We need a pocket adapter that turns a technician's laptop into the screen, keyboard and mouse of a server that no longer answers over the network, right down to the BIOS. People will carry it from rack to rack, so keep the body within 150 x 85 x 18 mm including any cable strain reliefs, and the whole thing under 200 g. The server-side cables mustn't be something you can leave behind. Allow at least 350 mm of free cable to the keyboard port, but no more than 100 mm on the video side. We expect to make 10,000 a year.

On the server it meets a DE-15 video socket with 4-40 UNC jack posts 25.0 mm apart, and a USB-A port. Our stock laptop cable ends in a USB Mini-B plug. There's no battery or power brick: it has to live on one 5 V, 500 mA port. It must capture 1920 x 1200 at 60 Hz, and show at a glance whether the keyboard, video and laptop links are alive.

It gets connected and removed with the server running, without tools, and nothing may drop into the rack. Expect a 40 N tug on either cable or on the video plug, a 100 N thumb on the body, and 35 N when the laptop plug is shoved in. Rooms are 0 to 40 °C. Emissions have to meet CISPR 32 Class A, and if the enclosure is plastic it has to be UL 94 V-0.

# The design

**What the server and the laptop demand**

At 1920 x 1200 and 60 Hz with reduced blanking, the pixel clock is 2080 x 1235 x 60 = 154 MHz. One frame at three bytes a pixel is 6.9 MB, or 415 MB/s. High-speed USB carries at most 60 MB/s, so the board needs a digitizer, a frame memory and logic that sends only what has changed. A second USB link plays keyboard and mouse to the server.

One port gives 5 V x 0.5 A = 2.5 W. The case has about 0.020 m² of surface. At 10 W/m²K that is an average rise of 12.5 K, so I leave out vents and fan.

**A body on two captive leads**

The case could plug straight onto the server. At the 85 mm width limit it would cover everything within 42 mm of the video socket's centre, including ports the technician needs. Sockets and loose cables would fit within 18 mm, but cables get left behind. I therefore solder both leads to the board. The video lead has about 86 mm of free cable and the USB lead about 395 mm.

Both leave one end of the case, 18 mm apart, and the Mini-B socket faces the other way. The case is 115 x 74 x 15 mm, with a shallow lens section for the pocket. It holds a 104.5 x 61 x 1.6 mm FR4 board. There is 7.6 mm above the board at the centre and 2.2 mm below, so only low parts go underneath.

**Closing the case round finished cables**

An extruded sleeve with end caps would be stiff, but a 33 x 15.5 mm video plug can't pass a cap's cable opening. The caps would have to go on before the plugs. Two shells parted along the side let finished leads drop into half-seats.

The shells are PC-ABS V0 with 1.8 mm main walls. Lips 1.2 mm deep align the long sides. Four 2.2 x 9.5 mm screws pass from below through the board into the top shell, with about 6.5 mm in the bosses. They clamp the board between posts and bosses, which snaps along the seam would not do.

Two pegs locate the board across the case first. Both stand in slots 3.2 mm long, so that a push on the socket reaches the steel screws before the pegs. A hollow pillar in each shell meets the board near its middle. Pressed directly above, the upper one's 10.8 mm² end sees 100 / 10.8 = 9 MPa. Three 2 mm light pipes sit behind 1 mm pinholes, over the link LEDs. Beside each pinhole the top shell carries a sign: a keyboard, a screen on its foot or a laptop. The signs stand 0.3 mm proud, as sunk ones would thin the wall.

**Keeping a tug away from the solder**

A clamp bar on the jacket would hold a pull but leave a sharp bend at the wall. Each lead instead gets a moulded TPE boot. It has a tapered body outside, a 7.8 mm square neck in a 7.4 mm square seat, and an 11.5 x 9 mm flange inside. The square neck stops twist. On the video boot the neck's net section is 7.8² - 26.4 less its corners and draft, about 33 mm², so 40 N gives 1.2 MPa. The flange bears on about 47 mm², at 0.85 MPa.

**A video plug that is shielded and can be pulled**

The wires fan out behind a bought DE-15 plug, where the cable's braid ends. Two like halves of 0.3 mm tinned steel close that gap. They are soldered to the plug's shell, to each other and to a ferrule crimped over the braid. An LDPE moulding inside supports the joints and backs the thin sheet while the hood is moulded.

The TPE hood can't be relied on to bond to polyethylene, so eight 3.5 mm studs run through the can into it. A 40 N pull shears 8 x 9.6 = 77 mm², at 0.52 MPa. Ribs on the hood give fingers a hold.

**Keeping the screws out of the rack**

A retaining ring on each screw would be another small part to lose. Instead, each nickel-plated steel shank has a 5.3 mm collar that is pushed once through a 4 mm throat in the soft hood. The screw then slides 4.5 mm. Driven home, its tip stands 4.6 mm past the flange's front face. Drawn back, it stands 0.1 mm past, so the plug can seat before the threads meet. The 7.4 mm knobs stay within the hood's width.

**Noise on the video lead**

A solid ferrite ring has no joint in its magnetic path, but it must be threaded on before the plug is soldered. A split core goes on last, after the electrical test. Two like PA6 case halves latch along both edges, and bowed straps press the core faces together. A one-piece case with a film hinge would save a part, but it would need a long, thin hinge to fill and survive in nylon.

**The USB plug**

The bought type A plug makes power and return 1 mm before data, which suits a running server. Its TPE hood fills a channel across each broad face of the shell. Those two keys shear over 72 mm², so 40 N gives 0.56 MPa. A slotted tail eases the bend.

**Processes at 10,000 a year**

This volume carries injection moulds for the shells and ferrite case. The shells want 1° of draft, cored bosses, and a slide at each end wall, whose outer face has no draft. Boots, hoods, knobs and inner body are insert-moulded, so steel must shut on cable or metal. The core pins for the screw bores strip out over 40° ramps in the soft hood. The can is stamped and folded from one thickness, then tinned. The shanks are cold-headed and their threads and knurls rolled. The board is etched and reflowed.

Cables, plug inserts, ferrule, light pipes, cores and case screws are bought.

**Order of assembly**

1. Populate, program and test the board.
2. Crimp the ferrule and solder the plug inserts to the cables.
3. Mould the inner body, solder the can round it, then mould hoods and boots.
4. Mould the knobs on the shanks and push the screws in from behind.
5. Solder both leads to the board and test it.
6. Lay the board on its pegs, push it up to the socket's end wall and lay the boots in their seats.
7. Press the light pipes into the top shell, close it and drive four screws.
8. Snap the ferrite round the video lead.

**Check against the brief**

- **Size:** met, 133 x 74 x 15 mm over the boots, within 150 x 85 x 18 mm.
- **Mass:** met, 170 g against a limit of 200 g.
- **Free cable:** met, about 395 mm to the keyboard port (at least 350) and 86 mm on the video side (at most 100).
- **Server interfaces:** met. The screws are 25.0 mm apart and the USB-A shell is 12.0 x 4.5 mm. The bought DE-15 plug has the standard 0.76 mm pins; 1 mm ones would be 0.24 mm too thick for the server's socket.
- **Laptop plug's fit:** to be tested. The opening is 8.3 x 4.6 mm, but the plug must also seat fully through the 1.8 mm end wall, even when the board has slipped back and its edge lies 1.8 + 0.45 = 2.25 mm behind the wall's outer face.
- **Link lights:** to be tested. There is one each for keyboard, video and laptop. Bare pinholes would look alike, so each has its moulded sign, up to 4 mm wide at a pitch of 5 mm. From 500 mm away the signs' 0.5 mm lines span 0.5 / 500 rad = 3.4 minutes of arc, and a good eye can part 1. The pinholes are only 1 mm wide; whether they show enough light, and whether unpainted signs stand out in a dim aisle, is still to be tested.
- **V-0 enclosure:** to be tested. The shells' material is rated V-0, but the wall is only about 0.9 mm beside the lips' rebates and 0.65 mm over the light pipes, and the rating depends on thickness. The grade must be listed as V-0 at 0.65 mm, or those spots made thicker. The TPE boots close holes in the end wall and need a V-0 grade too, which isn't chosen yet.
- **40 N tugs:** to be tested. The soft sections worked out above stay at or below 1.2 MPa, but crimps and moulded bonds need a pull test.
- **100 N thumb:** to be tested. Away from the pillar, a flat plate of 30 mm radius, at 2.3 GPa, sinks about 1.4 mm with clamped edges and 3.5 mm with edges free to tilt. The board's parts must leave that much room under the panel, or it needs another pillar.
- **35 N laptop plug:** to be tested. Friction in the board's clamp must carry it, and that depends on board thickness, so the board may slip. A peg in a round hole would then stop it alone and see 35 x 1.74 / 0.84 = 73 MPa, too much for PC-ABS. In their slots the pegs have (3.2 - 2) / 2 = 0.6 mm of play along the push and the steel screws only (2.7 - 2.2) / 2 = 0.25 mm, so the screws act first. One screw alone would bend its 6.4 mm boss at 35 x 6.4 / 9.3 = 24 MPa, a third of the peg's stress. The pegs don't place the board lengthwise, so it is pushed up to the socket's end wall, 54.2 - 54 = 0.2 mm away, before the screws go in. From there it can slip 0.2 + 0.25 = 0.45 mm.
- **No tools, nothing dropped:** missed. No tools are needed, but the collar catches soft TPE by only 0.65 mm all round, so a hard enough pull will free it. That is the price of pushing it in, and too high a one over a running server: each collar needs a rigid stop behind it, locked into the hood, which adds two parts. How the stop gets in behind a collar that is already in place, and what locks it in soft TPE, has to be worked out, and the hold then needs a pull test. The model below doesn't have the stops, and that holds up its release.
- **500 mA:** to be tested on a working board.
- **Video mode, keyboard and mouse in the BIOS, connecting to a running server, emissions and rooms of 0 to 40 °C:** to be tested.

Nothing is sealed, so this stays an indoor tool.

design.py (build123d, millimetres) builds the pieces and their assembly, and ends with product, the parts list, where each made piece names the folder of its shop programs. Its other words: bodies: what moves as one, the first standing still; joins: how the copies of a body hold; joints: a tree, each at 0 in the pose drawn; flexible: thin and springy; stops: copies that meet at the end of a range; cables: drawn only; order: each copy with the way it comes from, and how far; show: about six seconds of the product at work; yearly: how many are made in a year; spec: the ratings, loads, sizes and flows of such a product; tools: tool points with their payload.

FILE: design.py
"""USB laptop crash cart adapter: a video grabber and keyboard emulator with two captive leads."""
from math import atan, copysign, cos, radians, sin, tan

from build123d import *


DRAFT, PLAY, FIT, SQUEEZE, BLEND = 1, 0.1, 0.2, 0.2, 0.5
SIDES = (1, -1)

# Case; heights count from the seam
CASE_L, CASE_W, CROWN, BELLY, EDGE_R = 115, 74, 8.5, 6.5, 4.5
RIM, SUNK, REVEAL = 1.2, 1.5, 0.3
WALL, ROOM_W, RIB = 1.8, 69.4, 1
LIP_L, LIP_W, LIP_H = 100, 1, 1.2
PANEL_X = CASE_L / 2 - SUNK
ROOM_X = PANEL_X - WALL
LED_X, LED_Y, LED_PITCH, PINHOLE = 39.5, -26, 5, 1
LEDS = [(LED_X + k * LED_PITCH, LED_Y) for k in (-1, 0, 1)]
SIGN_Y, SIGN_Z, SIGN_H = -23, 5.7, 0.3  # raised signs beside the pinholes, rooted within the wall
PIPE_D, PIPE_L, PIPE_TOP, COLLET_D, COLLET_Z = 2, 5, 5.2, 3.6, 2.5  # a light pipe in a socket behind each pinhole
SCREW_X, SCREW_Y, PEG_Y = (-47, 49), 18, 26
SCREWS = [(x, y) for x in SCREW_X for y in (-SCREW_Y, SCREW_Y)]
PEGS = [(x, PEG_Y) for x in SCREW_X]
PEG_D, PEG_LEAD = 2, 1.2
STAY = (-6.5, 0.5)  # a pillar in each shell carries a squeeze through the board
SCREW_D, SCREW_L, SCREW_HEAD, SCREW_Z = 2.2, 9.5, 4.2, -3.9
BOSS_D, PILOT, PILOT_L, POST_D, HEAD_BORE, SCREW_HOLE = 4.6, 1.8, 7, 7.4, 4.8, 2.5

# Board, with the USB 2.0 Mini-B socket (7.7 x 4 outside) at the far end
BOARD_X, BOARD_W, BOARD_R, BOARD_T, BOARD_Z = (-50.5, 54), 61, 2, 1.6, -2.5
BOARD_TOP = BOARD_Z + BOARD_T
BOARD_HOLE, PEG_HOLE, PEG_SLOT, NOTCH_L, NOTCH_W = 2.7, 2.2, 3.2, 5.5, 27
SOCKET_W, SOCKET_H, SOCKET_PLAY = 7.7, 4, 0.3
PADS_X, PAD_PITCH = -42.5, 2.54

# Cables and boots
VGA_CABLE, USB_CABLE = 5.8, 3.8
BOOT_Y, BOOT_Z, BOOT_L, BOOT_ROOT, BOOT_TIP, BOOT_R = 9, 1, 19.5, 11.5, 8.5, 2
NECK, NECK_R, FLANGE_H, FLANGE_T, SEAT_LEAD = 7.8, 1, 9, 2, (0.4, 1.2)
STRIPPED, WIRE, WIRE_PITCH = 4.5, 0.8, 1.1  # the jackets end this far behind the panel's face
VGA_WIRES = {15: "violet", 12: "orange", 1: "red", 6: "grey", 2: "green", 7: "grey", 3: "blue", 8: "grey", 9: "brown", 10: "black", 13: "yellow", 14: "white",
             5: "pink", "braid": "grey"}  # by pin
USB_WIRES = ("red", "white", "green", "black", "grey")  # +5 V, D-, D+, return and the braid's drain
VGA_PADS = [(PADS_X + column * PAD_PITCH, -BOOT_Y + (row - 2.5) * PAD_PITCH) for row in range(len(VGA_WIRES) // 2) for column in (1, 0)]
USB_PADS = [(PADS_X, BOOT_Y + (2 - row) * PAD_PITCH) for row in range(len(USB_WIRES))]

# Video plug: DE-15 male, IEC 60807 shell size E; x runs from the hood's front toward the cable
D_W, D_H, D_R, D_DEEP, D_SLOPE, D_SHEET = 16.9, 8.4, 2.6, 5.9, 10, 0.4
PLATE_W, PLATE_H, PLATE_R, PLATE_T, PLATE_X, JACK_PITCH, JACK_HOLE = 30.8, 12.5, 1, 0.8, 0.5, 25, 3.1
PIN_D, PIN_L, PIN_1, PIN_PITCH, ROW_PITCH = 0.76, 5.2, 4.32, 2.29, 1.98
PINS = [(PIN_1 - (k if row else k - 0.5) * PIN_PITCH, row * ROW_PITCH) for row in (1, 0, -1) for k in range(5)]
DIMPLE, DIMPLE_PITCH = (3.5, 1.5), 4
BACK_W, BACK_H, BACK_X, CUP_X, FAN_W, JACKET_X = 19.3, 10.7, 5.4, 9, 12.4, 18
CAN_X, CAN_END, CAN_W, CAN_T, CAN_GAP, CAN_LAP = 2.4, 29, 15.2, 0.3, 0.4, 1.5
CAN_Y, CAN_TOP = (CAN_T + PLAY) / 2, BACK_H / 2 + CAN_T  # each half lies off centre, so that one side wall laps the other half's
ANCHORS, ANCHOR_D, ANCHOR_Z = [(x, y) for x in (12, 22) for y in (-3.5, 3.5)], 3.5, 4  # studs of the hood, through the can into the inner mould
FERRULE_L, FERRULE_T, FERRULE_RIM = 8, 0.4, 8.5
HOOD_L, HOOD_W, HOOD_H, HOOD_R, TAIL_D, TAIL_L, TAIL_BLEND = 36, 33, 15.5, 2, 14.5, 10, 1
GROOVE_X, GROOVE_PITCH, GROOVES, GROOVE_W, GROOVE_DEEP = 10, 2.5, 9, 1, 0.4
FIELD_Y, MARK = (2.5, 12.5), (0.7, 1.5)

# Thumbscrews: 4-40 UNC; x runs from the tip
THREAD_D, THREAD_PITCH, THREAD_L, POINT, SHANK_D = 2.85, 0.635, 5.4, 0.3, 3.8
COLLAR_D, COLLAR_L, COLLAR_LEAD, KNURL_L, TRAVEL = 5.3, 1.5, 1, 8, 4.5
THROAT_RAMP, THROAT_L, BORE_MOUTH = 40, 4, 4.7
KNOB_X, KNOB_L, KNOB_D, FLUTES, FLUTE_DEEP = 40.5, 12, 7.2, 24, 0.25
TIP_HOME = PLATE_X + PLATE_T - THREAD_L
TIPS = {"near": (-1.3, -JACK_PITCH / 2), "far": (-2.7, JACK_PITCH / 2)}

# Clip-on ferrite; each half lies over z = 0
CLIP_D, CLIP_L, DOME_R = 19, 53.5, 10
TABS, TAB_PITCH, TAB_W, TAB_H, TAB_R, TAB_Y = 3, 14.5, 8.5, 3.5, 1.2, 8.2
EYE_W, EYE_Z, NAIL_Z = 3.5, (-2.6, 0.8), 2.9
STRAP_X, STRAP_L, STRAP_W, STRAP_TOP, SLIT = 9, 13.5, 4.5, 8.8, 0.7
TONGUE_X, TONGUE_W, WINDOW, WINDOW_Y = (19, 24), 5.5, 1.7, 4.2
CLIP_WALL, STRAP_T, PRELOAD, BARB, BARB_LAND = 1.6, 0.6, 0.25, 0.7, 0.8
KEY_X, KEY_L, KEY_T, KEY_H, KEY_LEAD = 20, 2, 1.5, 1.5, 15
STOP_L, STOP_Y, STOP_Z = 2.5, 4.5, 3.5
TAB_BEVEL, CLAW_W, NIB, NIB_L = (0.3, 0.6), 4, 0.25, 2
CORE_D, CORE_BORE, CORE_L, CORE_BEVEL = 14.2, 6.35, 28.5, 0.8

# USB 2.0 type A plug; x runs from the hood's front toward the tip
A_W, A_H, A_R, A_OUT, A_SHEET, A_MOUTH = 12, 4.5, 0.6, 12.5, 0.3, 8.65
A_WINDOW, A_WINDOW_AT, A_DIMPLE, A_DIMPLE_X = (2, 2.5), (6.3, 3), 1.8, 3.5
A_POWER, A_DATA, A_CONTACT, A_CONTACT_Z = 7.41, 6.41, (1, 0.25), -0.1  # the contacts' lengths in the mouth: power and return make first
A_CONTACTS = {3.5: A_POWER, 1: A_DATA, -1: A_DATA, -3.5: A_POWER}
A_IN, A_BLOCK, A_TAILS, A_CRIMP = 13.5, 3, 7, 5
A_SWAGE_X, A_SWAGE_L, A_SWAGE_DEEP = -9.2, 3, 0.9
GRIP_W, GRIP_H, GRIP_L, GRIP_R, WAIST_W, WAIST_X, WAIST_R = 15, 8, 26.5, 0.8, 10.5, (14, 19.5), 6
RING_W, RING_L, PANEL, PANEL_DEEP, PANEL_AT, PRICK_AT = 13, 3, (14.5, 10.5), 0.2, -9.5, (-11.5, 3.8)
FLEX_D, FLEX_L, SLOTS, SLOT_W, SLOT_PITCH, SLOT_X, SPINE = 7.5, 9, 3, 1, 2.4, 4.2, 1.2

CASE = Pos(0, 0, BELLY)
VGA = Pos(-206.5, -22, HOOD_H / 2) * Rot(Z=7)
CLIP = Pos(-116, -13, CLIP_D / 2) * Rot(Z=7)
USB = Pos(-20.5, -60, GRIP_H / 2)
VGA_BOOT, USB_BOOT = (CASE * Pos(-PANEL_X, y, BOOT_Z) for y in (-BOOT_Y, BOOT_Y))
THUMBSCREWS = {name: VGA * Pos(*tip) for name, tip in TIPS.items()}
KNOB = Pos(KNOB_X, 0) * Rot(Y=90)
USB_RUN = [(-97, 11, 7.5), (-120, 15, 6.5), (-146, 20.5, 5.5), (-171, 23, 4.5), (-194, 21, 3.5), (-214, 12, 3), (-228.5, -6, 2.5), (-233.5, -27, 2.2),
           (-229, -47, 2.2), (-215, -64, 2.2), (-196, -75.5, 2.2), (-172, -80, 2.2), (-146, -77, 2.2), (-117, -68.5, 2.5), (-86, -63, 3.5)]


def across(x):
    """The plane square to a lead at x."""
    return Plane.YZ.offset(x)


def rod(diameter, x0, x1, y=0):
    return Solid.make_cylinder(diameter / 2, x1 - x0, Plane((x0, y, 0), z_dir=(1, 0, 0)))


def pillow(length, width, height, corner, edge):
    """A block about the origin, drafted both ways from the parting line, with round edges."""
    with BuildPart() as block:
        with BuildSketch():
            RectangleRounded(length, width, corner)
        extrude(amount=height / 2, both=True, taper=DRAFT)
        fillet([e for e in block.edges() if abs(e.center().Z) > height / 2 - PLAY], edge)
    return block.part


def at(place, x, y=0, z=0):
    """A point of a plug, boot or clip, in the product's frame."""
    return tuple((place * Pos(x, y, z)).position)


def heading(place, sign=1):
    return tuple(Plane(place).x_dir * sign)


def lens(inset=0):
    """The case's section: two crowns between round edges."""
    flat, r, ends = CASE_W / 2 - EDGE_R, EDGE_R - inset, []
    with BuildSketch() as section:
        with BuildLine():
            for crown in (CROWN, -BELLY):
                angle = 2 * atan((abs(crown) - EDGE_R) / flat)
                y, z = flat + r * sin(angle), copysign(r * cos(angle), crown)
                ThreePointArc((-y, z), (0, crown - copysign(inset, crown)), (y, z))
                ends.append((y, z))
            mirror(ThreePointArc(ends[0], (flat + r, 0), ends[1]), Plane.YZ)
        make_face()
    return section.sketch


def case_body(inset=0):
    """The solid case, or a body that lies so far inside its walls."""
    with BuildPart() as body:
        extrude(across(0) * lens(inset), CASE_L / 2, both=True)
    return body.part


def case_room():
    with BuildPart() as room:
        with BuildSketch():
            RectangleRounded(2 * ROOM_X, ROOM_W, 2 * BLEND)
        extrude(amount=CROWN, both=True, taper=DRAFT)
        add(case_body(WALL), mode=Mode.INTERSECT)
        fillet([e for e in room.edges() if e.length > CASE_W / 2 and abs(e.center().X) > ROOM_X / 2 and abs(e.center().Z) > WALL], BLEND)
    return room.part


def case_ends():
    """The sunk end panels, with seats that squeeze the boots' necks and the opening for the socket."""
    seat, (flare, lead) = NECK / 2 - SQUEEZE, SEAT_LEAD
    with BuildPart() as ends:
        with BuildSketch(across(PANEL_X), across(-CASE_L / 2)):
            add(lens(RIM))
        extrude(amount=SUNK)
        with BuildSketch(across(-PANEL_X)), GridLocations(2 * BOOT_Y, 0, 2, 1):
            with Locations((0, BOOT_Z)):
                RectangleRounded(2 * seat, 2 * seat, NECK_R)
            Polygon((seat, -lead), (seat + flare, 0), (seat, lead), (-seat, lead), (-seat - flare, 0), (-seat, -lead), align=None)  # lead-ins at the seam
        extrude(amount=WALL + BLEND)
        with BuildSketch(across(PANEL_X)), Locations((0, BOARD_TOP + SOCKET_H / 2)):
            RectangleRounded(SOCKET_W + 2 * SOCKET_PLAY, SOCKET_H + 2 * SOCKET_PLAY, SOCKET_PLAY)
        extrude(amount=-WALL - BLEND)
    return ends.part


def roots(part, z):
    """The edges where the bosses, whose ends lie at z, meet the shell."""
    return [e for e in part.edges() if e.is_closed and abs(e.center().Z - z) > PLAY]


def link_signs():
    """A keyboard, a screen on its foot and a laptop, one for each link light."""
    keyboard, screen, laptop = [(x, SIGN_Y) for x, y in LEDS]
    with BuildSketch() as signs:
        with Locations(keyboard):
            Rectangle(4, 2.5)
            with Locations((0, 0.5)), GridLocations(1.1, 0, 3, 1):
                Rectangle(0.6, 0.5, mode=Mode.SUBTRACT)
            with Locations((0, -0.5)):
                Rectangle(2, 0.5, mode=Mode.SUBTRACT)
        with Locations(screen):
            with Locations((0, 0.5)):
                Rectangle(4, 2)
            with Locations((0, -0.75)):
                Rectangle(0.8, 1)
            with Locations((0, -1.25)):
                Rectangle(2.4, 0.5)
        with Locations(laptop):
            Rectangle(3, 3)
            with Locations((0, -1.25)):
                Rectangle(4, 0.5)
            with Locations((0, 0.25)):
                Rectangle(2, 1.5, mode=Mode.SUBTRACT)
    return signs.sketch


def make_top_shell():
    with BuildPart() as shell:
        add(case_body())
        add([case_room(), case_ends()], mode=Mode.SUBTRACT)
        split(bisect_by=Plane.XY, keep=Keep.TOP)
        with GridLocations(0, CASE_W, 1, 2):  # the seam's shadow line
            Box(CASE_L, 2 * REVEAL, 2 * REVEAL, mode=Mode.SUBTRACT)
        with BuildSketch(), GridLocations(0, ROOM_W + LIP_W, 1, 2):  # locating lips
            Rectangle(LIP_L, LIP_W)
        extrude(amount=-LIP_H)
        with BuildPart():
            with BuildSketch(Plane.XY.offset(BOARD_TOP)), Locations(*SCREWS, STAY):  # screw bosses and pillar
                Circle(BOSS_D / 2)
            extrude(amount=CROWN, taper=-DRAFT)
            add(case_body(WALL / 2), mode=Mode.INTERSECT)
        fillet(roots(shell, BOARD_TOP), BLEND)
        with Locations(Plane.XY.offset(BOARD_TOP)), Locations(*SCREWS), Locations(Rot(X=180)):
            CounterSinkHole(PILOT / 2, SCREW_HOLE / 2, PILOT_L, 60)
        with BuildPart():
            with BuildSketch(Plane.XY.offset(COLLET_Z)), Locations(*LEDS):  # sockets for the light pipes
                Circle(COLLET_D / 2)
            extrude(amount=CROWN, taper=-DRAFT)
            add(case_body(WALL / 2), mode=Mode.INTERSECT)
        with BuildSketch(), Locations(*LEDS):
            Circle((PIPE_D - PLAY) / 2)
        extrude(amount=PIPE_TOP, mode=Mode.SUBTRACT)
        with BuildSketch(Plane.XY.offset(CROWN - WALL)), Locations(STAY):
            Circle(BOSS_D / 2 - RIB)
        extrude(amount=-CROWN, taper=-DRAFT / 2, mode=Mode.SUBTRACT)
        with BuildSketch(), Locations(*LEDS):
            Circle(PINHOLE / 2)
        extrude(amount=CROWN, mode=Mode.SUBTRACT)
        with BuildPart():
            with BuildSketch(Plane.XY.offset(SIGN_Z)):
                add(link_signs())
            extrude(amount=CROWN)
            add(Pos(0, 0, SIGN_H) * case_body(), mode=Mode.INTERSECT)
    return shell.part


def head_bores():
    with BuildPart() as bores:
        with BuildSketch(Plane.XY.offset(SCREW_Z)), Locations(*SCREWS):
            Circle(HEAD_BORE / 2)
        extrude(amount=-BELLY, taper=-DRAFT)
    return bores.part


def make_bottom_shell():
    with BuildPart() as shell:
        add(case_body())
        add([case_room(), case_ends()], mode=Mode.SUBTRACT)
        split(bisect_by=Plane.XY, keep=Keep.BOTTOM)
        with BuildSketch(), GridLocations(0, ROOM_W, 1, 2):  # rebates for the lips
            Rectangle(LIP_L + 2 * (FIT + PLAY), 2 * (LIP_W + FIT))
        extrude(amount=-LIP_H - FIT, mode=Mode.SUBTRACT)
        with BuildPart():
            with BuildSketch(Plane.XY.offset(BOARD_Z)):  # posts and pillar under the board
                with Locations(*SCREWS):
                    Circle(POST_D / 2)
                with Locations(STAY):
                    Circle(BOSS_D / 2)
            extrude(amount=-BELLY, taper=-DRAFT)
            add(case_body(WALL / 2), mode=Mode.INTERSECT)
        fillet(roots(shell, BOARD_Z), BLEND)
        with BuildPart() as pegs:  # they locate the board across the case before it is closed
            with BuildSketch(Plane.XY.offset(BOARD_TOP)), Locations(*PEGS):
                Circle(PEG_D / 2)
            extrude(amount=-BELLY, taper=-DRAFT / 2)
            add(case_body(WALL / 2), mode=Mode.INTERSECT)
            extrude(pegs.faces().group_by(Axis.Z)[-1], PEG_LEAD, taper=20)
        add(head_bores(), mode=Mode.SUBTRACT)
        with Locations((*STAY, BOARD_Z)):
            Hole(BOSS_D / 2 - RIB, BELLY + BOARD_Z - WALL)
        with BuildSketch(), Locations(*SCREWS):
            Circle(SCREW_HOLE / 2)
        extrude(amount=-BELLY, mode=Mode.SUBTRACT)
    return shell.part


def make_board():
    """Notched where the leads' cores leave their jackets; both pegs stand in slots, so that the screws take the laptop plug's push."""
    with BuildPart() as board:
        with BuildSketch() as outline:
            with Locations((sum(BOARD_X) / 2, 0)):
                Rectangle(BOARD_X[1] - BOARD_X[0], BOARD_W)
            with Locations((BOARD_X[0], 0)):
                Rectangle(2 * NOTCH_L, NOTCH_W, mode=Mode.SUBTRACT)
            fillet(outline.vertices(), BOARD_R)
            with Locations(*SCREWS):
                Circle(BOARD_HOLE / 2, mode=Mode.SUBTRACT)
            with Locations(*PEGS):
                SlotOverall(PEG_SLOT, PEG_HOLE, mode=Mode.SUBTRACT)
        extrude(amount=BOARD_T)
    return board.part


def make_light_pipe():
    with BuildPart() as pipe:
        Cylinder(PIPE_D / 2, PIPE_L, align=(Align.CENTER, Align.CENTER, Align.MAX))
    return pipe.part


def make_case_screw():
    """Pan-head screw for plastics, with a cross recess."""
    with BuildPart() as screw:
        with BuildSketch(Plane.XZ):
            Polygon((0, -SCREW_L), (0.2, -SCREW_L), (SCREW_D / 2, 1.8 - SCREW_L), (SCREW_D / 2, 0), (SCREW_HEAD / 2, 0), (SCREW_HEAD / 2, 1), (1.4, 1.8), (0, 1.8), align=None)
        revolve(axis=Axis.Z)
        with Locations((0, 0, 1.8)), PolarLocations(0, 2, angular_range=180):
            Box(SCREW_D, 0.5, 2, mode=Mode.SUBTRACT)
    return screw.part


def jacket(diameter, straights, between=()):
    """A cable that runs straight through each (place, from x, to x) and bends freely between them."""
    with BuildPart() as cable:
        with BuildLine() as path:
            lines = [Line(at(place, x0), at(place, x1)) for place, x0, x1 in straights]
            for a, b in zip(lines, lines[1:]):
                Spline(a @ 1, *between, b @ 0, tangents=(a % 1, b % 0), tangent_scalars=(1, 1))
        with BuildSketch(Plane(lines[0] @ 0, z_dir=lines[0] % 0)):
            Circle(diameter / 2)
        sweep(path=path.wire(), binormal=Pos(0, 0, diameter) * path.wire())
    return cable.part


def make_vga_cable():
    return jacket(VGA_CABLE, [(VGA_BOOT, STRIPPED, -BOOT_L), (CLIP, CLIP_L / 2, -CLIP_L / 2), (VGA, HOOD_L + TAIL_L, JACKET_X)])


def make_usb_cable():
    return jacket(USB_CABLE, [(USB_BOOT, STRIPPED, -BOOT_L), (USB, -GRIP_L - FLEX_L, -A_IN)], USB_RUN)


def drafted(width, height, radius):
    """A rounded rectangle whose sides lean in from the parting line."""
    y, z = width / 2 - height / 2 * tan(radians(DRAFT)), height / 2
    with BuildSketch() as section:
        Polygon((width / 2, 0), (y, z), (-y, z), (-width / 2, 0), (-y, -z), (y, -z), align=None)
        fillet([v for v in section.vertices() if abs(v.Y) > PLAY], radius)
    return section.sketch


def boot_on(cable):
    """Strain relief; x = 0 bears on the end panel, the square neck stops twist and the flange takes the pull."""
    with BuildPart() as boot:
        for x, size in ((-BOOT_L, BOOT_TIP - 2 * REVEAL), (REVEAL - BOOT_L, BOOT_TIP), (0, BOOT_ROOT)):
            with BuildSketch(across(x)):
                add(drafted(size, size, BOOT_R))
        loft(ruled=True)
        extrude(across(0) * drafted(NECK, NECK, NECK_R), WALL + PLAY)
        extrude(across(WALL + PLAY) * drafted(BOOT_ROOT, FLANGE_H, NECK_R), FLANGE_T)
        add(rod(cable, -BOOT_L, BOOT_L), mode=Mode.SUBTRACT)
    return boot.part


def make_vga_boot():
    return boot_on(VGA_CABLE)


def make_usb_boot():
    return boot_on(USB_CABLE)


def dee(width, height, radius):
    """The D of a D-sub shell, wide side up."""
    slope = radians(D_SLOPE)
    top = width / 2 - radius + radius * (1 + sin(slope)) / cos(slope)
    low = top - height * tan(slope)
    with BuildSketch() as section:
        Polygon((top, height / 2), (-top, height / 2), (-low, -height / 2), (low, -height / 2), align=None)
        fillet(section.vertices(), radius)
    return section.sketch


def plug_body():
    """The plug's outside: the nose, the flange with its holes and the boss behind it."""
    with BuildPart() as body:
        with BuildSketch(across(PLATE_X)):
            RectangleRounded(PLATE_W, PLATE_H, PLATE_R)
            with GridLocations(JACK_PITCH, 0, 2, 1):
                Circle(JACK_HOLE / 2, mode=Mode.SUBTRACT)
        extrude(amount=PLATE_T)
        extrude(across(PLATE_X) * dee(BACK_W, BACK_H, D_R), BACK_X - PLATE_X)
        extrude(across(PLATE_X) * dee(D_W + 2 * D_SHEET, D_H + 2 * D_SHEET, D_R + D_SHEET), -D_DEEP)
    return body.part


def make_vga_shell():
    with BuildPart() as shell:
        add(plug_body())
        extrude(across(BACK_X) * dee(D_W, D_H, D_R), -BACK_X - D_DEEP, mode=Mode.SUBTRACT)
        with BuildSketch(*[Plane.XY.offset(side * (D_H / 2 + D_SHEET)) for side in SIDES]), Locations((PLATE_X - D_DEEP / 2, 0)), GridLocations(0, DIMPLE_PITCH, 1, 3):
            SlotOverall(*DIMPLE)  # earthing dimples
        extrude(amount=D_SHEET / 2, both=True, taper=45, mode=Mode.SUBTRACT)
    return shell.part

def make_vga_insulator():
    with BuildPart() as insulator:
        with BuildSketch(across(PLATE_X)):
            add(dee(D_W, D_H, D_R))
            with Locations(*PINS):
                Circle(PIN_D / 2, mode=Mode.SUBTRACT)
        extrude(amount=BACK_X - PLATE_X)
    return insulator.part


def make_vga_pin():
    with BuildPart() as pin:
        add(rod(PIN_D, PLATE_X - PIN_L, CUP_X))
        fillet(pin.edges().sort_by(Axis.X)[0], 0.4 * PIN_D)
    return pin.part


def make_ferrule():
    """Crimped on the jacket over the folded-back braid; its rim bears on the can's end wall and is soldered to it."""
    bore, end = VGA_CABLE - 2 * SQUEEZE, CAN_END - CAN_T
    with BuildPart() as ferrule:
        add([rod(bore + 2 * FERRULE_T, end - FERRULE_L, end), rod(FERRULE_RIM, end - FERRULE_T, end)])
        add(rod(bore, 0, HOOD_L), mode=Mode.SUBTRACT)
    return ferrule.part


def vga_wiring():
    """The room that the pins, the fanned-out wires, the jacket and its ferrule take in the inner mould."""
    with BuildPart() as wiring:
        for x, width in ((CUP_X, FAN_W), (JACKET_X, VGA_CABLE + WIRE)):
            with BuildSketch(across(x)):
                RectangleRounded(width, VGA_CABLE + SQUEEZE, WIRE)
        loft()
        with BuildSketch(across(BACK_X)), Locations(*PINS):
            Circle(PIN_D / 2)
        extrude(amount=CUP_X - BACK_X)
        add([rod(VGA_CABLE, JACKET_X, HOOD_L + TAIL_L), make_ferrule()])
    return wiring.part


def anchors():
    """The hood's studs, which lock it to the plug."""
    with BuildPart() as studs:
        with BuildSketch(Plane.XY.offset(CAN_TOP)), Locations(*ANCHORS):
            Circle(ANCHOR_D / 2)
        extrude(amount=ANCHOR_Z - CAN_TOP, taper=DRAFT)
        mirror(about=Plane.XY)
    return studs.part


def make_inner_mould():
    """Polyethylene over the solder joints; it fills the can and backs it while the hood is moulded."""
    with BuildPart() as block:
        add(Pos(0, CAN_Y) * pillow(2 * (CAN_END - CAN_T) - PLAY, CAN_W - 2 * CAN_T - PLAY, BACK_H, 2 * BLEND, BLEND))
        split(bisect_by=across(BACK_X))
        split(bisect_by=Plane.XY)
        add(Rot(X=180) * block.part)
        add([vga_wiring(), anchors()], mode=Mode.SUBTRACT)
    return block.part

def make_shield_can():
    """Half of the shield: it laps the plug's boss, its longer side laps the other half, and its end wall closes on the cable."""
    relief = 2 * CAN_T + CAN_GAP
    with BuildPart() as can:
        with BuildSketch(across(BACK_X + CAN_GAP)), Locations((CAN_Y, 0)):
            RectangleRounded(CAN_W, 2 * CAN_TOP, 2 * CAN_T)
            RectangleRounded(CAN_W - 2 * CAN_T, BACK_H, CAN_T, mode=Mode.SUBTRACT)
        extrude(amount=CAN_END - relief - BACK_X - CAN_GAP)
        with BuildSketch(Plane.XZ.offset(-CAN_Y)):
            RectangleRounded(2 * CAN_END, 2 * CAN_TOP, 2 * CAN_T)
            RectangleRounded(2 * (CAN_END - CAN_T), BACK_H, CAN_T, mode=Mode.SUBTRACT)
        extrude(amount=CAN_W / 2 - relief, both=True)
        split(bisect_by=across(CAN_X))
        split(bisect_by=Plane.XY.offset(-CAN_LAP))
        with Locations((0, -2 * CAN_T)):
            Box(2 * HOOD_L, CAN_W, CAN_LAP, align=(Align.CENTER, Align.CENTER, Align.MAX), mode=Mode.SUBTRACT)
        add(rod(VGA_CABLE, JACKET_X, HOOD_L), mode=Mode.SUBTRACT)
        with Locations(*ANCHORS):
            Hole(ANCHOR_D / 2)
    return can.part


def vga_insert():
    """The outside of all that the hood is moulded over: plug, can and cable."""
    with BuildPart() as insert:
        add([plug_body(), rod(VGA_CABLE, CAN_END, 2 * HOOD_L)])
        with BuildSketch(across(CAN_X)), PolarLocations(0, 2), Locations((CAN_Y, CAN_TOP)):
            RectangleRounded(CAN_W, CAN_TOP + CAN_LAP + 2 * CAN_T, 2 * CAN_T, align=(Align.CENTER, Align.MAX))
        extrude(amount=CAN_END - CAN_X)
        add(anchors(), mode=Mode.SUBTRACT)
    return insert.part


def screw_bores():
    """A chamber for each collar, a throat that keeps it, with a ramp over which the core pin strips, and a tapered way in from behind."""
    front, wide, tight, slope = PLATE_X + PLATE_T, COLLAR_D / 2 + PLAY, SHANK_D / 2 + PLAY, tan(radians(THROAT_RAMP))
    ramp = front + COLLAR_L + TRAVEL - PLAY / slope
    throat = ramp + (wide - tight) / slope
    with BuildPart() as bore:
        with BuildSketch() as profile:
            Polygon((0, 0), (0, JACK_HOLE / 2), (front, JACK_HOLE / 2), (front, wide), (ramp, wide), (throat, tight), (throat + THROAT_L, tight),
                    (HOOD_L, BORE_MOUTH / 2), (HOOD_L, 0), align=None)
            fillet(profile.vertices().filter_by_position(Axis.X, ramp - PLAY, throat + PLAY), BLEND)
        revolve(axis=Axis.X)
    return [Pos(0, side * JACK_PITCH / 2) * bore.part for side in SIDES]


def make_vga_hood():
    groove = [GROOVE_X + k * GROOVE_PITCH for k in range(GROOVES)]
    outer, inner = (pillow(2 * HOOD_L, HOOD_W - 2 * less, HOOD_H - 2 * less, HOOD_R + BLEND, HOOD_R - less) for less in (0, GROOVE_DEEP))
    with BuildPart() as hood:
        add(outer)
        split(bisect_by=across(0))
        with BuildPart(mode=Mode.SUBTRACT):
            with Locations(*[(x, 0) for x in groove]):
                Box(GROOVE_W, 2 * HOOD_W, 2 * HOOD_H)
            with Locations(((groove[3] + groove[7]) / 2, sum(FIELD_Y) / 2, HOOD_H / 2)):  # plain field among the ribs
                Box(groove[7] - groove[3], FIELD_Y[1] - FIELD_Y[0], HOOD_R)
            add(inner, mode=Mode.SUBTRACT)
        with BuildSketch(across(HOOD_L - HOOD_R).rotated((90, 0, 0))):  # the tail, which blends into the back
            Circle(TAIL_D / 2)
        extrude(amount=HOOD_R + TAIL_L, taper=DRAFT)
        fillet(hood.edges(Select.NEW), TAIL_BLEND)
        fillet(hood.edges().sort_by(Axis.X)[-1], BLEND)
        with BuildSketch(across(0)):
            RectangleRounded(PLATE_W, PLATE_H, PLATE_R)
        extrude(amount=PLATE_X, mode=Mode.SUBTRACT)
        with BuildSketch(), Locations((groove[-1], 0)):  # left by the pins that centre the cable
            Rectangle(*MARK)
        extrude(amount=HOOD_H / 2, both=True, taper=-DRAFT, mode=Mode.SUBTRACT)
        add([vga_insert(), *screw_bores()], mode=Mode.SUBTRACT)
    return hood.part


def make_thumbscrew():
    """The shoulder clamps the plug's flange; the collar, pushed through the soft hood, keeps the screw captive."""
    end, collar = KNOB_X + KNURL_L, THREAD_L + COLLAR_L
    with BuildPart() as shank:
        with BuildSketch():
            Polygon((0, 0), (0, THREAD_D / 2 - POINT), (POINT, THREAD_D / 2), (THREAD_L, THREAD_D / 2), (THREAD_L, SHANK_D / 2), (THREAD_L + COLLAR_LEAD, COLLAR_D / 2),
                    (collar, COLLAR_D / 2), (collar, SHANK_D / 2), (end, SHANK_D / 2), (end, 0), align=None)
        revolve(axis=Axis.X)
    return shank.part


def make_knob():
    """Moulded on the thumbscrew's knurled end."""
    with BuildPart() as knob:
        for z, r in ((0, KNOB_D / 2 + PLAY), (KNOB_L, KNOB_D / 2 - PLAY)):
            with BuildSketch(Plane.XY.offset(z)):
                with BuildLine():
                    for k in range(FLUTES):
                        ThreePointArc(*[Vector(r - abs(side) * FLUTE_DEEP, 0).rotate(Axis.Z, (k + side / 2) * 360 / FLUTES) for side in (-1, 0, 1)])
                make_face()
        loft(ruled=True)
        with BuildPart(mode=Mode.INTERSECT) as blank:
            Cylinder(KNOB_D / 2 + FIT, 2 * KNOB_L)
            fillet(blank.edges().sort_by(Axis.Z)[-1], 2 * BLEND)
        Cylinder(SHANK_D / 2, 2 * KNURL_L, mode=Mode.SUBTRACT)
    return knob.part


def capsule(inset=0):
    """The ferrite case's outside, or a body that lies so far inside it."""
    centre = CLIP_L / 2 - (DOME_R**2 - VGA_CABLE**2 / 4) ** 0.5
    r, dome = CLIP_D / 2 - inset, DOME_R - inset
    shoulder = centre + (dome**2 - r**2) ** 0.5
    with BuildPart() as body:
        with BuildSketch():
            with BuildLine():
                RadiusArc((-centre - dome, 0), (-shoulder, r), dome)
                Line((-shoulder, r), (shoulder, r))
                RadiusArc((shoulder, r), (centre + dome, 0), dome)
                Line((centre + dome, 0), (-centre - dome, 0))
            make_face()
        revolve(axis=Axis.X)
    return body.part


def bow(x, lift=0):
    """Three points of a strap's underside, which is drawn into the core that it presses."""
    end, middle = STRAP_TOP - STRAP_T + lift, CORE_D / 2 - PRELOAD + lift
    return (x - STRAP_L / 2, end), (x, middle), (x + STRAP_L / 2, end)


def tab(grow=0):
    """A tab's outline, with round corners and roots, on a strip behind the seam."""
    half, high, foot = TAB_W / 2 + grow, TAB_H + grow, TAB_W / 2 + 2 * TAB_R
    with BuildSketch() as outline:
        Polygon((0, -TAB_R), (foot, -TAB_R), (foot, 0), (half, 0), (half, high), (0, high), align=None)
        fillet(outline.vertices().filter_by_position(Axis.X, PLAY, half + PLAY), TAB_R)
        mirror(about=Plane.YZ)
    return outline.sketch


def latch_eyes(reach):
    with BuildPart() as eyes:
        with BuildSketch(Plane.XZ.offset(TAB_Y)), Locations((0, sum(EYE_Z) / 2)), GridLocations(TAB_PITCH, 0, TABS, 1):
            Rectangle(EYE_W, EYE_Z[1] - EYE_Z[0])
        extrude(amount=reach)
    return eyes.part


def latch_seats(reach):
    """Where the other half's tabs lie, each with a notch that leads a fingernail under the tab's tip."""
    with BuildPart() as seats:
        with BuildSketch(Plane.XZ.offset(FIT - TAB_Y)), GridLocations(TAB_PITCH, 0, TABS, 1):
            add(tab(FIT))
        extrude(amount=-reach)
        with BuildSketch(Plane.XZ.offset(FIT + PLAY - TAB_Y)), Locations((0, NAIL_Z)), GridLocations(TAB_PITCH, 0, TABS, 1):
            Rectangle(EYE_W, TAB_H, align=(Align.CENTER, Align.MIN))
        extrude(amount=-reach - PLAY)
    return seats.part


def make_ferrite_case():
    """Tabs on one edge and barbs on the other, so that two like halves close round the cable."""
    floor, catch, flank, room = TAB_Y - FIT, -EYE_Z[0] - PLAY, CORE_D / 2, CORE_D / 2 + FIT
    with BuildPart() as half:
        add(capsule())
        with BuildPart(mode=Mode.SUBTRACT):
            with BuildSketch():
                Rectangle(CLIP_L, 2 * room)
            extrude(amount=CLIP_D / 2, both=True, taper=DRAFT / 2)
            add(capsule(CLIP_WALL), mode=Mode.INTERSECT)
        split(bisect_by=Plane.XY)
        with BuildPart():
            with BuildSketch(Plane.XZ.offset(TAB_Y)), GridLocations(TAB_PITCH, 0, TABS, 1):
                add(tab(), rotation=180)
            extrude(amount=CLIP_WALL)
            add(capsule(), mode=Mode.INTERSECT)
        with BuildSketch(across(0)):  # a bevel under the tabs' tips, for the barbs and the nail
            Polygon((-TAB_Y, TAB_BEVEL[1] - TAB_H), (-TAB_Y - TAB_BEVEL[0], -TAB_H), (-TAB_Y, -TAB_H), align=None)
        extrude(amount=KEY_X, both=True, mode=Mode.SUBTRACT)
        add([latch_eyes(CLIP_WALL), latch_seats(CLIP_WALL), rod(VGA_CABLE - 2 * SQUEEZE, -CLIP_L, CLIP_L)], mode=Mode.SUBTRACT)
        with BuildSketch(*[across((k - TABS // 2) * TAB_PITCH) for k in range(TABS)]):  # barbs
            Polygon((floor, 0), (floor + BARB, catch - BARB_LAND), (floor + BARB, catch), (floor, catch), align=None)
        extrude(amount=EYE_W / 2 - FIT - PLAY, both=True)
        with BuildSketch():  # windows for the straps, and a slit round the tongue at each end
            with GridLocations(2 * STRAP_X, 0, 2, 1):
                Rectangle(STRAP_L, STRAP_W + 2 * SLIT)
            with GridLocations(2 * TONGUE_X[0] + WINDOW, 2 * WINDOW_Y, 2, 2):
                Rectangle(WINDOW, WINDOW)
            with GridLocations(sum(TONGUE_X), TONGUE_W + SLIT, 2, 2):
                Rectangle(TONGUE_X[1] - TONGUE_X[0], SLIT)
            with GridLocations(2 * TONGUE_X[1] - SLIT, 0, 2, 1):
                Rectangle(SLIT, TONGUE_W)
        extrude(amount=CLIP_D, mode=Mode.SUBTRACT)
        with BuildSketch(Plane.XZ):  # straps
            for x in (-STRAP_X, STRAP_X):
                under, over = bow(x), bow(x, STRAP_T)
                with BuildLine():
                    ThreePointArc(*under)
                    Line(under[2], over[2])
                    ThreePointArc(*over)
                    Line(over[0], under[0])
                make_face()
        extrude(amount=STRAP_W / 2, both=True)
        with BuildPart():
            with BuildSketch(Plane.XY.offset(STOP_Z)), GridLocations(CORE_L + STOP_L + 4 * FIT, 2 * STOP_Y, 2, 2):  # end stops for the core
                Rectangle(STOP_L, RIB)
            with BuildSketch(Plane.XY.offset(VGA_CABLE / 2 - SQUEEZE)), GridLocations(2 * (TONGUE_X[1] - SLIT) - RIB, 0, 2, 1):  # a claw under each tongue grips the jacket
                Rectangle(RIB, CLAW_W)
            with BuildSketch(), Locations((0, PLAY + KEY_T - room)), GridLocations(2 * KEY_X, 0, 2, 1):  # ribs that carry the keys
                Rectangle(KEY_L, room, align=(Align.CENTER, Align.MAX))
            extrude(amount=room, taper=-DRAFT / 2)
            add(capsule(CLIP_WALL / 2), mode=Mode.INTERSECT)
        with BuildSketch(), Locations((0, PLAY - room)), GridLocations(2 * KEY_X, 0, 2, 1):  # keys behind the other half's wall keep the barbs in their eyes
            Rectangle(KEY_L, KEY_T, align=(Align.CENTER, Align.MIN))
        extrude(amount=-KEY_H, taper=KEY_LEAD)
        with BuildSketch(across(-TAB_PITCH / 2), across(TAB_PITCH / 2)):  # nibs over the core's bevels keep it in the open half
            Polygon((flank - NIB, 0), (flank - NIB, NIB), (flank, 2 * NIB), (flank, STOP_Z), (floor, STOP_Z), (floor, 0), align=None)
            mirror(about=Plane.YZ)
        extrude(amount=NIB_L / 2, both=True)
    return half.part


def make_ferrite_core():
    with BuildPart() as core:
        add(rod(CORE_D, -CORE_L / 2, CORE_L / 2))
        add(rod(CORE_BORE, -CORE_L, CORE_L), mode=Mode.SUBTRACT)
        split(bisect_by=Plane.XY)
        chamfer([e for e in core.edges().filter_by(Axis.X) if abs(e.center().Y) > CORE_BORE], CORE_BEVEL)
    return core.part


def usb_body(inset=0):
    """The plug's shell, closed behind and crimped on the jacket over the folded-back braid; or the room inside it."""
    with BuildPart() as body:
        with BuildSketch(across(A_OUT)):
            RectangleRounded(A_W - 2 * inset, A_H - 2 * inset, A_R - inset)
        extrude(amount=inset - A_IN - A_OUT)
        add(rod(USB_CABLE + 2 * (A_SHEET - SQUEEZE - inset), -A_IN - A_CRIMP, inset - A_IN))
        with Locations(*[(A_SWAGE_X, 0, side * A_H / 2) for side in SIDES]):  # a channel across each face locks the hood
            Box(A_SWAGE_L + 2 * inset, A_W, 2 * (A_SWAGE_DEEP + inset), mode=Mode.SUBTRACT)
    return body.part


def make_usb_shell():
    with BuildPart() as shell:
        add(usb_body())
        add(usb_body(A_SHEET), mode=Mode.SUBTRACT)
        with Locations(*[(A_WINDOW_AT[0], side * A_WINDOW_AT[1]) for side in SIDES]):
            Box(*A_WINDOW, A_H, mode=Mode.SUBTRACT)
        with BuildSketch(Plane.XY.offset(A_H / 2)), Locations((A_DIMPLE_X, 0)):
            RectangleRounded(A_DIMPLE, A_DIMPLE, BLEND)
        extrude(amount=PLAY - A_SHEET, taper=45, mode=Mode.SUBTRACT)
    return shell.part


def make_usb_contact(length=A_POWER):
    with BuildPart() as contact:
        with Locations((-A_TAILS, 0, A_CONTACT_Z)):
            Box(A_TAILS + A_OUT - A_MOUTH + length, *A_CONTACT, align=(Align.MIN, Align.CENTER, Align.MAX))
    return contact.part


def make_usb_data_contact():
    return make_usb_contact(A_DATA)


def make_usb_insulator():
    with BuildPart() as insulator:
        with BuildSketch(across(-A_TAILS)):
            RectangleRounded(A_W - 2 * A_SHEET, A_H - 2 * A_SHEET, A_R - A_SHEET)
        extrude(amount=A_TAILS + A_OUT - A_SHEET)
        with Locations(*[(x, 0, A_CONTACT_Z) for x in (A_OUT, -A_BLOCK - A_MOUTH)]):  # the mouth, and the solder bay
            Box(2 * A_MOUTH, A_W, A_H, align=(Align.CENTER, Align.CENTER, Align.MIN), mode=Mode.SUBTRACT)
        add([Pos(0, y) * make_usb_contact(length) for y, length in A_CONTACTS.items()], mode=Mode.SUBTRACT)
    return insulator.part


def make_usb_hood():
    back = RING_L / 2 - GRIP_L
    with BuildPart() as hood:
        with BuildSketch() as plan:
            Polygon((0, 0), (0, GRIP_W / 2), (-WAIST_X[0], GRIP_W / 2), (-WAIST_X[1], WAIST_W / 2), (back, WAIST_W / 2), (back, 0), align=None)
            mirror(about=Plane.XZ)
            fillet([v for v in plan.vertices() if back + PLAY < v.X < -PLAY], WAIST_R)
            fillet([v for v in plan.vertices() if v.X > -PLAY and abs(v.Y) > PLAY], GRIP_R + 2 * PLAY)
        extrude(amount=GRIP_H / 2, both=True, taper=DRAFT)
        fillet([e for e in hood.edges() if abs(e.center().Z) > GRIP_H / 2 - PLAY and e.center().X > back + BLEND], GRIP_R)
        add(Pos(back, 0) * pillow(RING_L, RING_W, GRIP_H, GRIP_R, BLEND))
        with BuildPart() as tail:
            add(rod(FLEX_D, -GRIP_L - FLEX_L, back))
            fillet(tail.edges().sort_by(Axis.X)[0], BLEND)
            with Locations(*[(-GRIP_L - SLOT_X, y * (SPINE + FLEX_D) / 2, z * (SPINE + FLEX_D) / 2) for y in SIDES for z in SIDES]), GridLocations(SLOT_PITCH, 0, SLOTS, 1):
                Box(SLOT_W, FLEX_D, FLEX_D, mode=Mode.SUBTRACT)
        with BuildSketch(*[Plane.XY.offset(side * GRIP_H / 2) for side in SIDES]), Locations((PANEL_AT, 0)):
            RectangleRounded(*PANEL, GRIP_R)
        extrude(amount=PANEL_DEEP, both=True, mode=Mode.SUBTRACT)
        with Locations(*[(PRICK_AT[0], side * PRICK_AT[1]) for side in SIDES]):  # left by the pins that hold the shell
            Cylinder(PINHOLE / 2, GRIP_H, mode=Mode.SUBTRACT)
        add([usb_body(), rod(USB_CABLE, -GRIP_L - FLEX_L, -A_IN)], mode=Mode.SUBTRACT)
    return hood.part


def wire(colour, start, way_out, end, way_in):
    return {"d": WIRE, "finish": f"{colour} plastic", "through": [["frame", start, way_out], ["frame", end, way_in]]}


# The cables' cores, from the jackets' ends to the board's solder pads and to the plugs' contacts; each drain is soldered to its plug's shell
UP, DOWN, INWARD = (0, 0, 1), (0, 0, -1), (1, 0, 0)
cores = []
for k, ((number, colour), pad) in enumerate(zip(VGA_WIRES.items(), VGA_PADS)):
    spot = ((k // 4 - 1.5) * WIRE_PITCH, (1.5 - k % 4) * WIRE_PITCH)
    cores.append(wire(colour, at(VGA_BOOT, STRIPPED, *spot), INWARD, at(CASE, *pad, BOARD_TOP), DOWN))
    end = (BACK_X, 0, (D_H + BACK_H) / 4) if number == "braid" else (CUP_X, *PINS[number - 1])
    cores.append(wire(colour, at(VGA, JACKET_X, *spot), heading(VGA, -1), at(VGA, *end), heading(VGA, -1)))
for k, (colour, pad) in enumerate(zip(USB_WIRES, USB_PADS)):
    cores.append(wire(colour, at(USB_BOOT, STRIPPED, (1 - k / 2) * WIRE_PITCH, (k % 2 - 0.5) * WIRE_PITCH), INWARD, at(CASE, *pad, BOARD_TOP), DOWN))
for k, (colour, y) in enumerate(zip(USB_WIRES, A_CONTACTS)):
    cores.append(wire(colour, at(USB, -A_IN, (1.5 - k) * WIRE), heading(USB), at(USB, WIRE - A_TAILS, y, A_CONTACT_Z + WIRE / 2), heading(USB)))
cores.append(wire(USB_WIRES[-1], at(USB, -A_IN, 0, -WIRE), heading(USB), at(USB, 2 * WIRE - A_IN, 0, A_SHEET - A_H / 2), DOWN))

if __name__ == "__main__":
    screw, pin, contact, can = make_case_screw(), make_vga_pin(), make_usb_contact(), make_shield_can()
    thumbscrew, knob, clip, core = make_thumbscrew(), make_knob(), make_ferrite_case(), make_ferrite_core()
    pipe, data_contact = make_light_pipe(), make_usb_data_contact()
    assembly = Compound(children=[
        CASE * make_bottom_shell(),  # Bottom shell-1
        CASE * make_top_shell(),  # Top shell-1
        *[CASE * Pos(x, y, PIPE_TOP) * pipe for x, y in LEDS],  # Light pipe
        CASE * Pos(0, 0, BOARD_Z) * make_board(),  # Board-1
        *[CASE * Pos(x, y, SCREW_Z) * Rot(X=180) * screw for x, y in SCREWS],  # Case screw
        make_vga_cable(),  # VGA cable-1
        make_usb_cable(),  # USB cable-1
        VGA_BOOT * make_vga_boot(),  # VGA boot-1
        USB_BOOT * make_usb_boot(),  # USB boot-1
        VGA * make_vga_shell(),  # VGA shell-1
        VGA * make_vga_insulator(),  # VGA insulator-1
        *[VGA * Pos(0, y, z) * pin for y, z in PINS],  # VGA pin
        VGA * make_ferrule(),  # Ferrule-1
        VGA * make_inner_mould(),  # Inner mould-1
        *[VGA * Rot(X=angle) * can for angle in (0, 180)],  # Shield can
        VGA * make_vga_hood(),  # VGA hood-1
        *[place * thumbscrew for place in THUMBSCREWS.values()],  # Thumbscrew
        *[place * KNOB * knob for place in THUMBSCREWS.values()],  # Thumbscrew knob
        *[CLIP * Rot(X=90 * side) * clip for side in SIDES],  # Ferrite case
        *[CLIP * Rot(X=90 * side) * core for side in SIDES],  # Ferrite core
        USB * make_usb_shell(),  # USB shell-1
        USB * make_usb_insulator(),  # USB insulator-1
        *[USB * Pos(0, y) * contact for y, length in A_CONTACTS.items() if length == A_POWER],  # USB contact
        *[USB * Pos(0, y) * data_contact for y, length in A_CONTACTS.items() if length == A_DATA],  # USB data contact
        USB * make_usb_hood(),  # USB hood-1
    ])

HD15, TYPE_A = "DE-15 (HD15) male solder-cup plug", "USB 2.0 type A solder plug"
BLUE, BLACK, CHARCOAL = "#3049a5 plastic", "#2c2c2e plastic", "#383537 plastic"
SOFT = "TPE"
LEADS = ("VGA", "USB")
HOME = {name: x - TIP_HOME for name, (x, y) in TIPS.items()}
product = {
    "name": "USB laptop crash cart adapter",
    "yearly": 10000,

    "pieces": {
        "Bottom shell": {"folder": "bottom_shell", "material": "PC-ABS V0", "finish": CHARCOAL},
        "Top shell": {"folder": "top_shell", "material": "PC-ABS V0", "finish": CHARCOAL},
        "Light pipe": {"bought": f"press-in light pipe {PIPE_D} x {PIPE_L}, with crush ribs", "material": "PC", "finish": "clear", "grams": 0.02},
        "Board": {"folder": "board", "material": "FR4", "finish": "green plastic"},
        "Case screw": {"bought": f"TAPPING {SCREW_D}x{SCREW_L}"},
        "VGA cable": {"bought": f"shielded VGA cable {VGA_CABLE} mm, 3 coax and 7 cores", "material": SOFT, "finish": "#222222 plastic", "grams": 8},
        "USB cable": {"bought": f"shielded USB 2.0 cable {USB_CABLE} mm, 4 cores 28 AWG", "material": SOFT, "finish": "#222222 plastic", "grams": 10},
        "VGA boot": {"folder": "vga_boot", "material": SOFT, "finish": BLACK},
        "USB boot": {"folder": "usb_boot", "material": SOFT, "finish": BLACK},
        "VGA shell": {"bought": HD15, "material": "steel", "finish": "nickel", "grams": 4.5},
        "VGA insulator": {"bought": HD15, "material": "PBT", "finish": BLUE, "grams": 1},
        "VGA pin": {"bought": HD15, "material": "brass", "finish": "gold", "grams": 0.05},
        "Ferrule": {"bought": f"tinned brass crimp ferrule with rim, for {VGA_CABLE} mm cable", "material": "brass", "finish": "tin", "grams": 0.6},
        "Inner mould": {"folder": "inner_mould", "material": "LDPE", "finish": "white plastic"},
        "Shield can": {"folder": "shield_can", "material": "steel DC01", "finish": "tin"},
        "VGA hood": {"folder": "vga_hood", "material": SOFT, "finish": BLUE},
        "Thumbscrew": {"folder": "thumbscrew", "material": "cold-heading steel C10C", "finish": "nickel"},
        "Thumbscrew knob": {"folder": "knob", "material": SOFT, "finish": BLUE},
        "Ferrite case": {"folder": "ferrite_case", "material": "PA6", "finish": BLACK, "flexible": True},
        "Ferrite core": {"bought": f"NiZn ferrite half core {CORE_D} x {CORE_BORE} x {CORE_L}", "material": "ferrite", "finish": "dark grey", "grams": 8.7},
        "USB shell": {"bought": TYPE_A, "material": "steel", "finish": "nickel", "grams": 2},
        "USB insulator": {"bought": TYPE_A, "material": "PBT", "finish": "white plastic", "grams": 0.8},
        "USB contact": {"bought": TYPE_A, "material": "brass", "finish": "gold", "grams": 0.04},
        "USB data contact": {"bought": TYPE_A, "material": "brass", "finish": "gold", "grams": 0.04},
        "USB hood": {"folder": "usb_hood", "material": SOFT, "finish": BLACK},
    },
    "bodies": {"frame": [], **{f"{name} screw": [f"Thumbscrew-{k}", f"Thumbscrew knob-{k}"] for k, name in enumerate(TIPS, 1)}},
    "joins": [
        *[[f"{lead} {piece}-1", f"{lead} {core}-1", "overmould"] for lead in LEADS for piece, core in (("boot", "cable"), ("hood", "cable"), ("hood", "shell"))],
        *[[f"{lead} boot-1", f"{half} shell-1", "clamp"] for lead in LEADS for half in ("Top", "Bottom")],
        *[[f"Light pipe-{k + 1}", "Top shell-1", "press"] for k in range(len(LEDS))],
        *[["Inner mould-1", core, "overmould"] for core in ("VGA insulator-1", "VGA cable-1", "Ferrule-1")],
        *[["VGA hood-1", core, "overmould"] for core in ("Shield can-1", "Shield can-2", "Inner mould-1")],
        ["USB shell-1", "USB cable-1", "crimp"],
        ["Ferrule-1", "VGA cable-1", "crimp"],
        *[[f"Shield can-{k}", other, "solder"] for k in (1, 2) for other in ("VGA shell-1", "Ferrule-1")],  # soft solder along the laps
        ["Shield can-1", "Shield can-2", "solder"],
        *[[f"Thumbscrew knob-{k}", f"Thumbscrew-{k}", "overmould"] for k in (1, 2)],
        ["Ferrite case-1", "Ferrite case-2", "snap"],
        *[[f"Ferrite case-{k}", "VGA cable-1", "clamp"] for k in (1, 2)],
    ],
    # Free in the hood, each thumbscrew slides and turns; in use its thread draws it into a jack post of the server, which isn't drawn
    "joints": [{"name": name, "type": "turn-slide", "on": "frame", "moves": f"{name} screw", "at": at(place, KNOB_X / 2), "axis": heading(VGA, -1),
                "range": [HOME[name] - TRAVEL, HOME[name]]} for name, place in THUMBSCREWS.items()],
    "stops": [{"joint": f"{name}.slide", "at": HOME[name] - back, "between": [f"Thumbscrew-{k}", other]}
              for k, name in enumerate(TIPS, 1) for back, other in ((0, "VGA shell-1"), (TRAVEL, "VGA hood-1"))],
    "cables": cores,
    "spec": {"volts": 5, "watts": 2.5, "grams": 170,
             "mates": [["VGA shell-1", "DE-15 plug"], ["Thumbscrew-1", "4-40 UNC"], ["USB shell-1", "USB-A plug"], ["Board-1", "USB Mini-B socket"]],
             "swap": {"pull": heading(VGA), "grip": "VGA hood-1", "release": "near", "tools": False, "undo": ["Thumbscrew-1", "Thumbscrew-2"]},  # both screws release it
             "loads": [*[{"on": f"{lead} boot-1", "newtons": 40, "way": [-1, 0, 0]} for lead in LEADS],  # a tug on each lead
                       {"on": "VGA hood-1", "newtons": 40, "way": heading(VGA)},  # unplugging
                       {"on": "Top shell-1", "newtons": 100, "way": DOWN, "at": at(CASE, CASE_L / 5, 0, CROWN)},  # a thumb on the widest panel
                       {"on": "Board-1", "newtons": 35, "way": [-1, 0, 0], "at": at(CASE, BOARD_X[1], 0, BOARD_TOP)}]},  # the laptop's plug going in
    "order": [
        {"put": ["Bottom shell-1"]},
        {"group": "wired board", "steps": [
            {"put": ["Board-1"]},
            {"group": "video lead", "steps": [
                {"put": ["VGA cable-1"]},
                {"put": ["Ferrule-1"], "from": heading(VGA, -1), "travel": 15},
                {"put": ["VGA shell-1", "VGA insulator-1", *[f"VGA pin-{k + 1}" for k in range(len(PINS))]], "from": heading(VGA, -1), "travel": 20},
                {"put": ["Inner mould-1"], "from": heading(VGA), "travel": 30},
                {"put": ["Shield can-1"], "from": UP, "travel": 15},
                {"put": ["Shield can-2"], "from": DOWN, "travel": 15},
                {"put": ["VGA hood-1"], "from": heading(VGA), "travel": 50},
                {"put": ["VGA boot-1"], "from": INWARD, "travel": 30},
                *[step for k, name in enumerate(TIPS, 1) for step in (
                    {"group": f"{name} screw", "steps": [{"put": [f"Thumbscrew-{k}"]}, {"put": [f"Thumbscrew knob-{k}"], "from": heading(VGA), "travel": 15}]},
                    {"put": [f"@{name} screw"], "from": heading(VGA), "travel": 45})]]},
            {"put": ["@video lead"], "from": UP, "travel": 30},
            {"group": "USB lead", "steps": [
                {"put": ["USB cable-1"]},
                {"put": ["USB shell-1", "USB insulator-1", *[f"USB {kind}-{k}" for kind in ("contact", "data contact") for k in (1, 2)]], "from": heading(USB), "travel": 20},
                {"put": ["USB hood-1"], "from": heading(USB, -1), "travel": 40},
                {"put": ["USB boot-1"], "from": INWARD, "travel": 30}]},
            {"put": ["@USB lead"], "from": UP, "travel": 30}]},
        {"put": ["@wired board"], "from": UP, "travel": 30},
        {"group": "lid", "steps": [{"put": ["Top shell-1"]}, {"put": [f"Light pipe-{k + 1}" for k in range(len(LEDS))], "from": DOWN, "travel": 10}]},
        {"put": ["@lid"], "from": UP, "travel": 20},
        {"put": [f"Case screw-{k + 1}" for k in range(len(SCREWS))], "from": DOWN, "travel": 15},
        *[step for k, side in enumerate(SIDES, 1) for step in (
            {"group": f"ferrite half {k}", "steps": [{"put": [f"Ferrite case-{k}"]}, {"put": [f"Ferrite core-{k}"], "from": heading(CLIP * Rot(Z=90), side), "travel": 15}]},
            {"put": [f"@ferrite half {k}"], "from": heading(CLIP * Rot(Z=90), -side), "travel": 15})],
    ],
    "show": [{"move": {f"{name}.slide": HOME[name] - TRAVEL for name in TIPS}, "seconds": 1},
             {"move": {f"{name}.{way}": to for name in TIPS for way, to in (("slide", HOME[name]), ("turn", round(360 * TRAVEL / THREAD_PITCH)))}, "seconds": 3.5},
             {"light": True, "seconds": 1.5}],
}
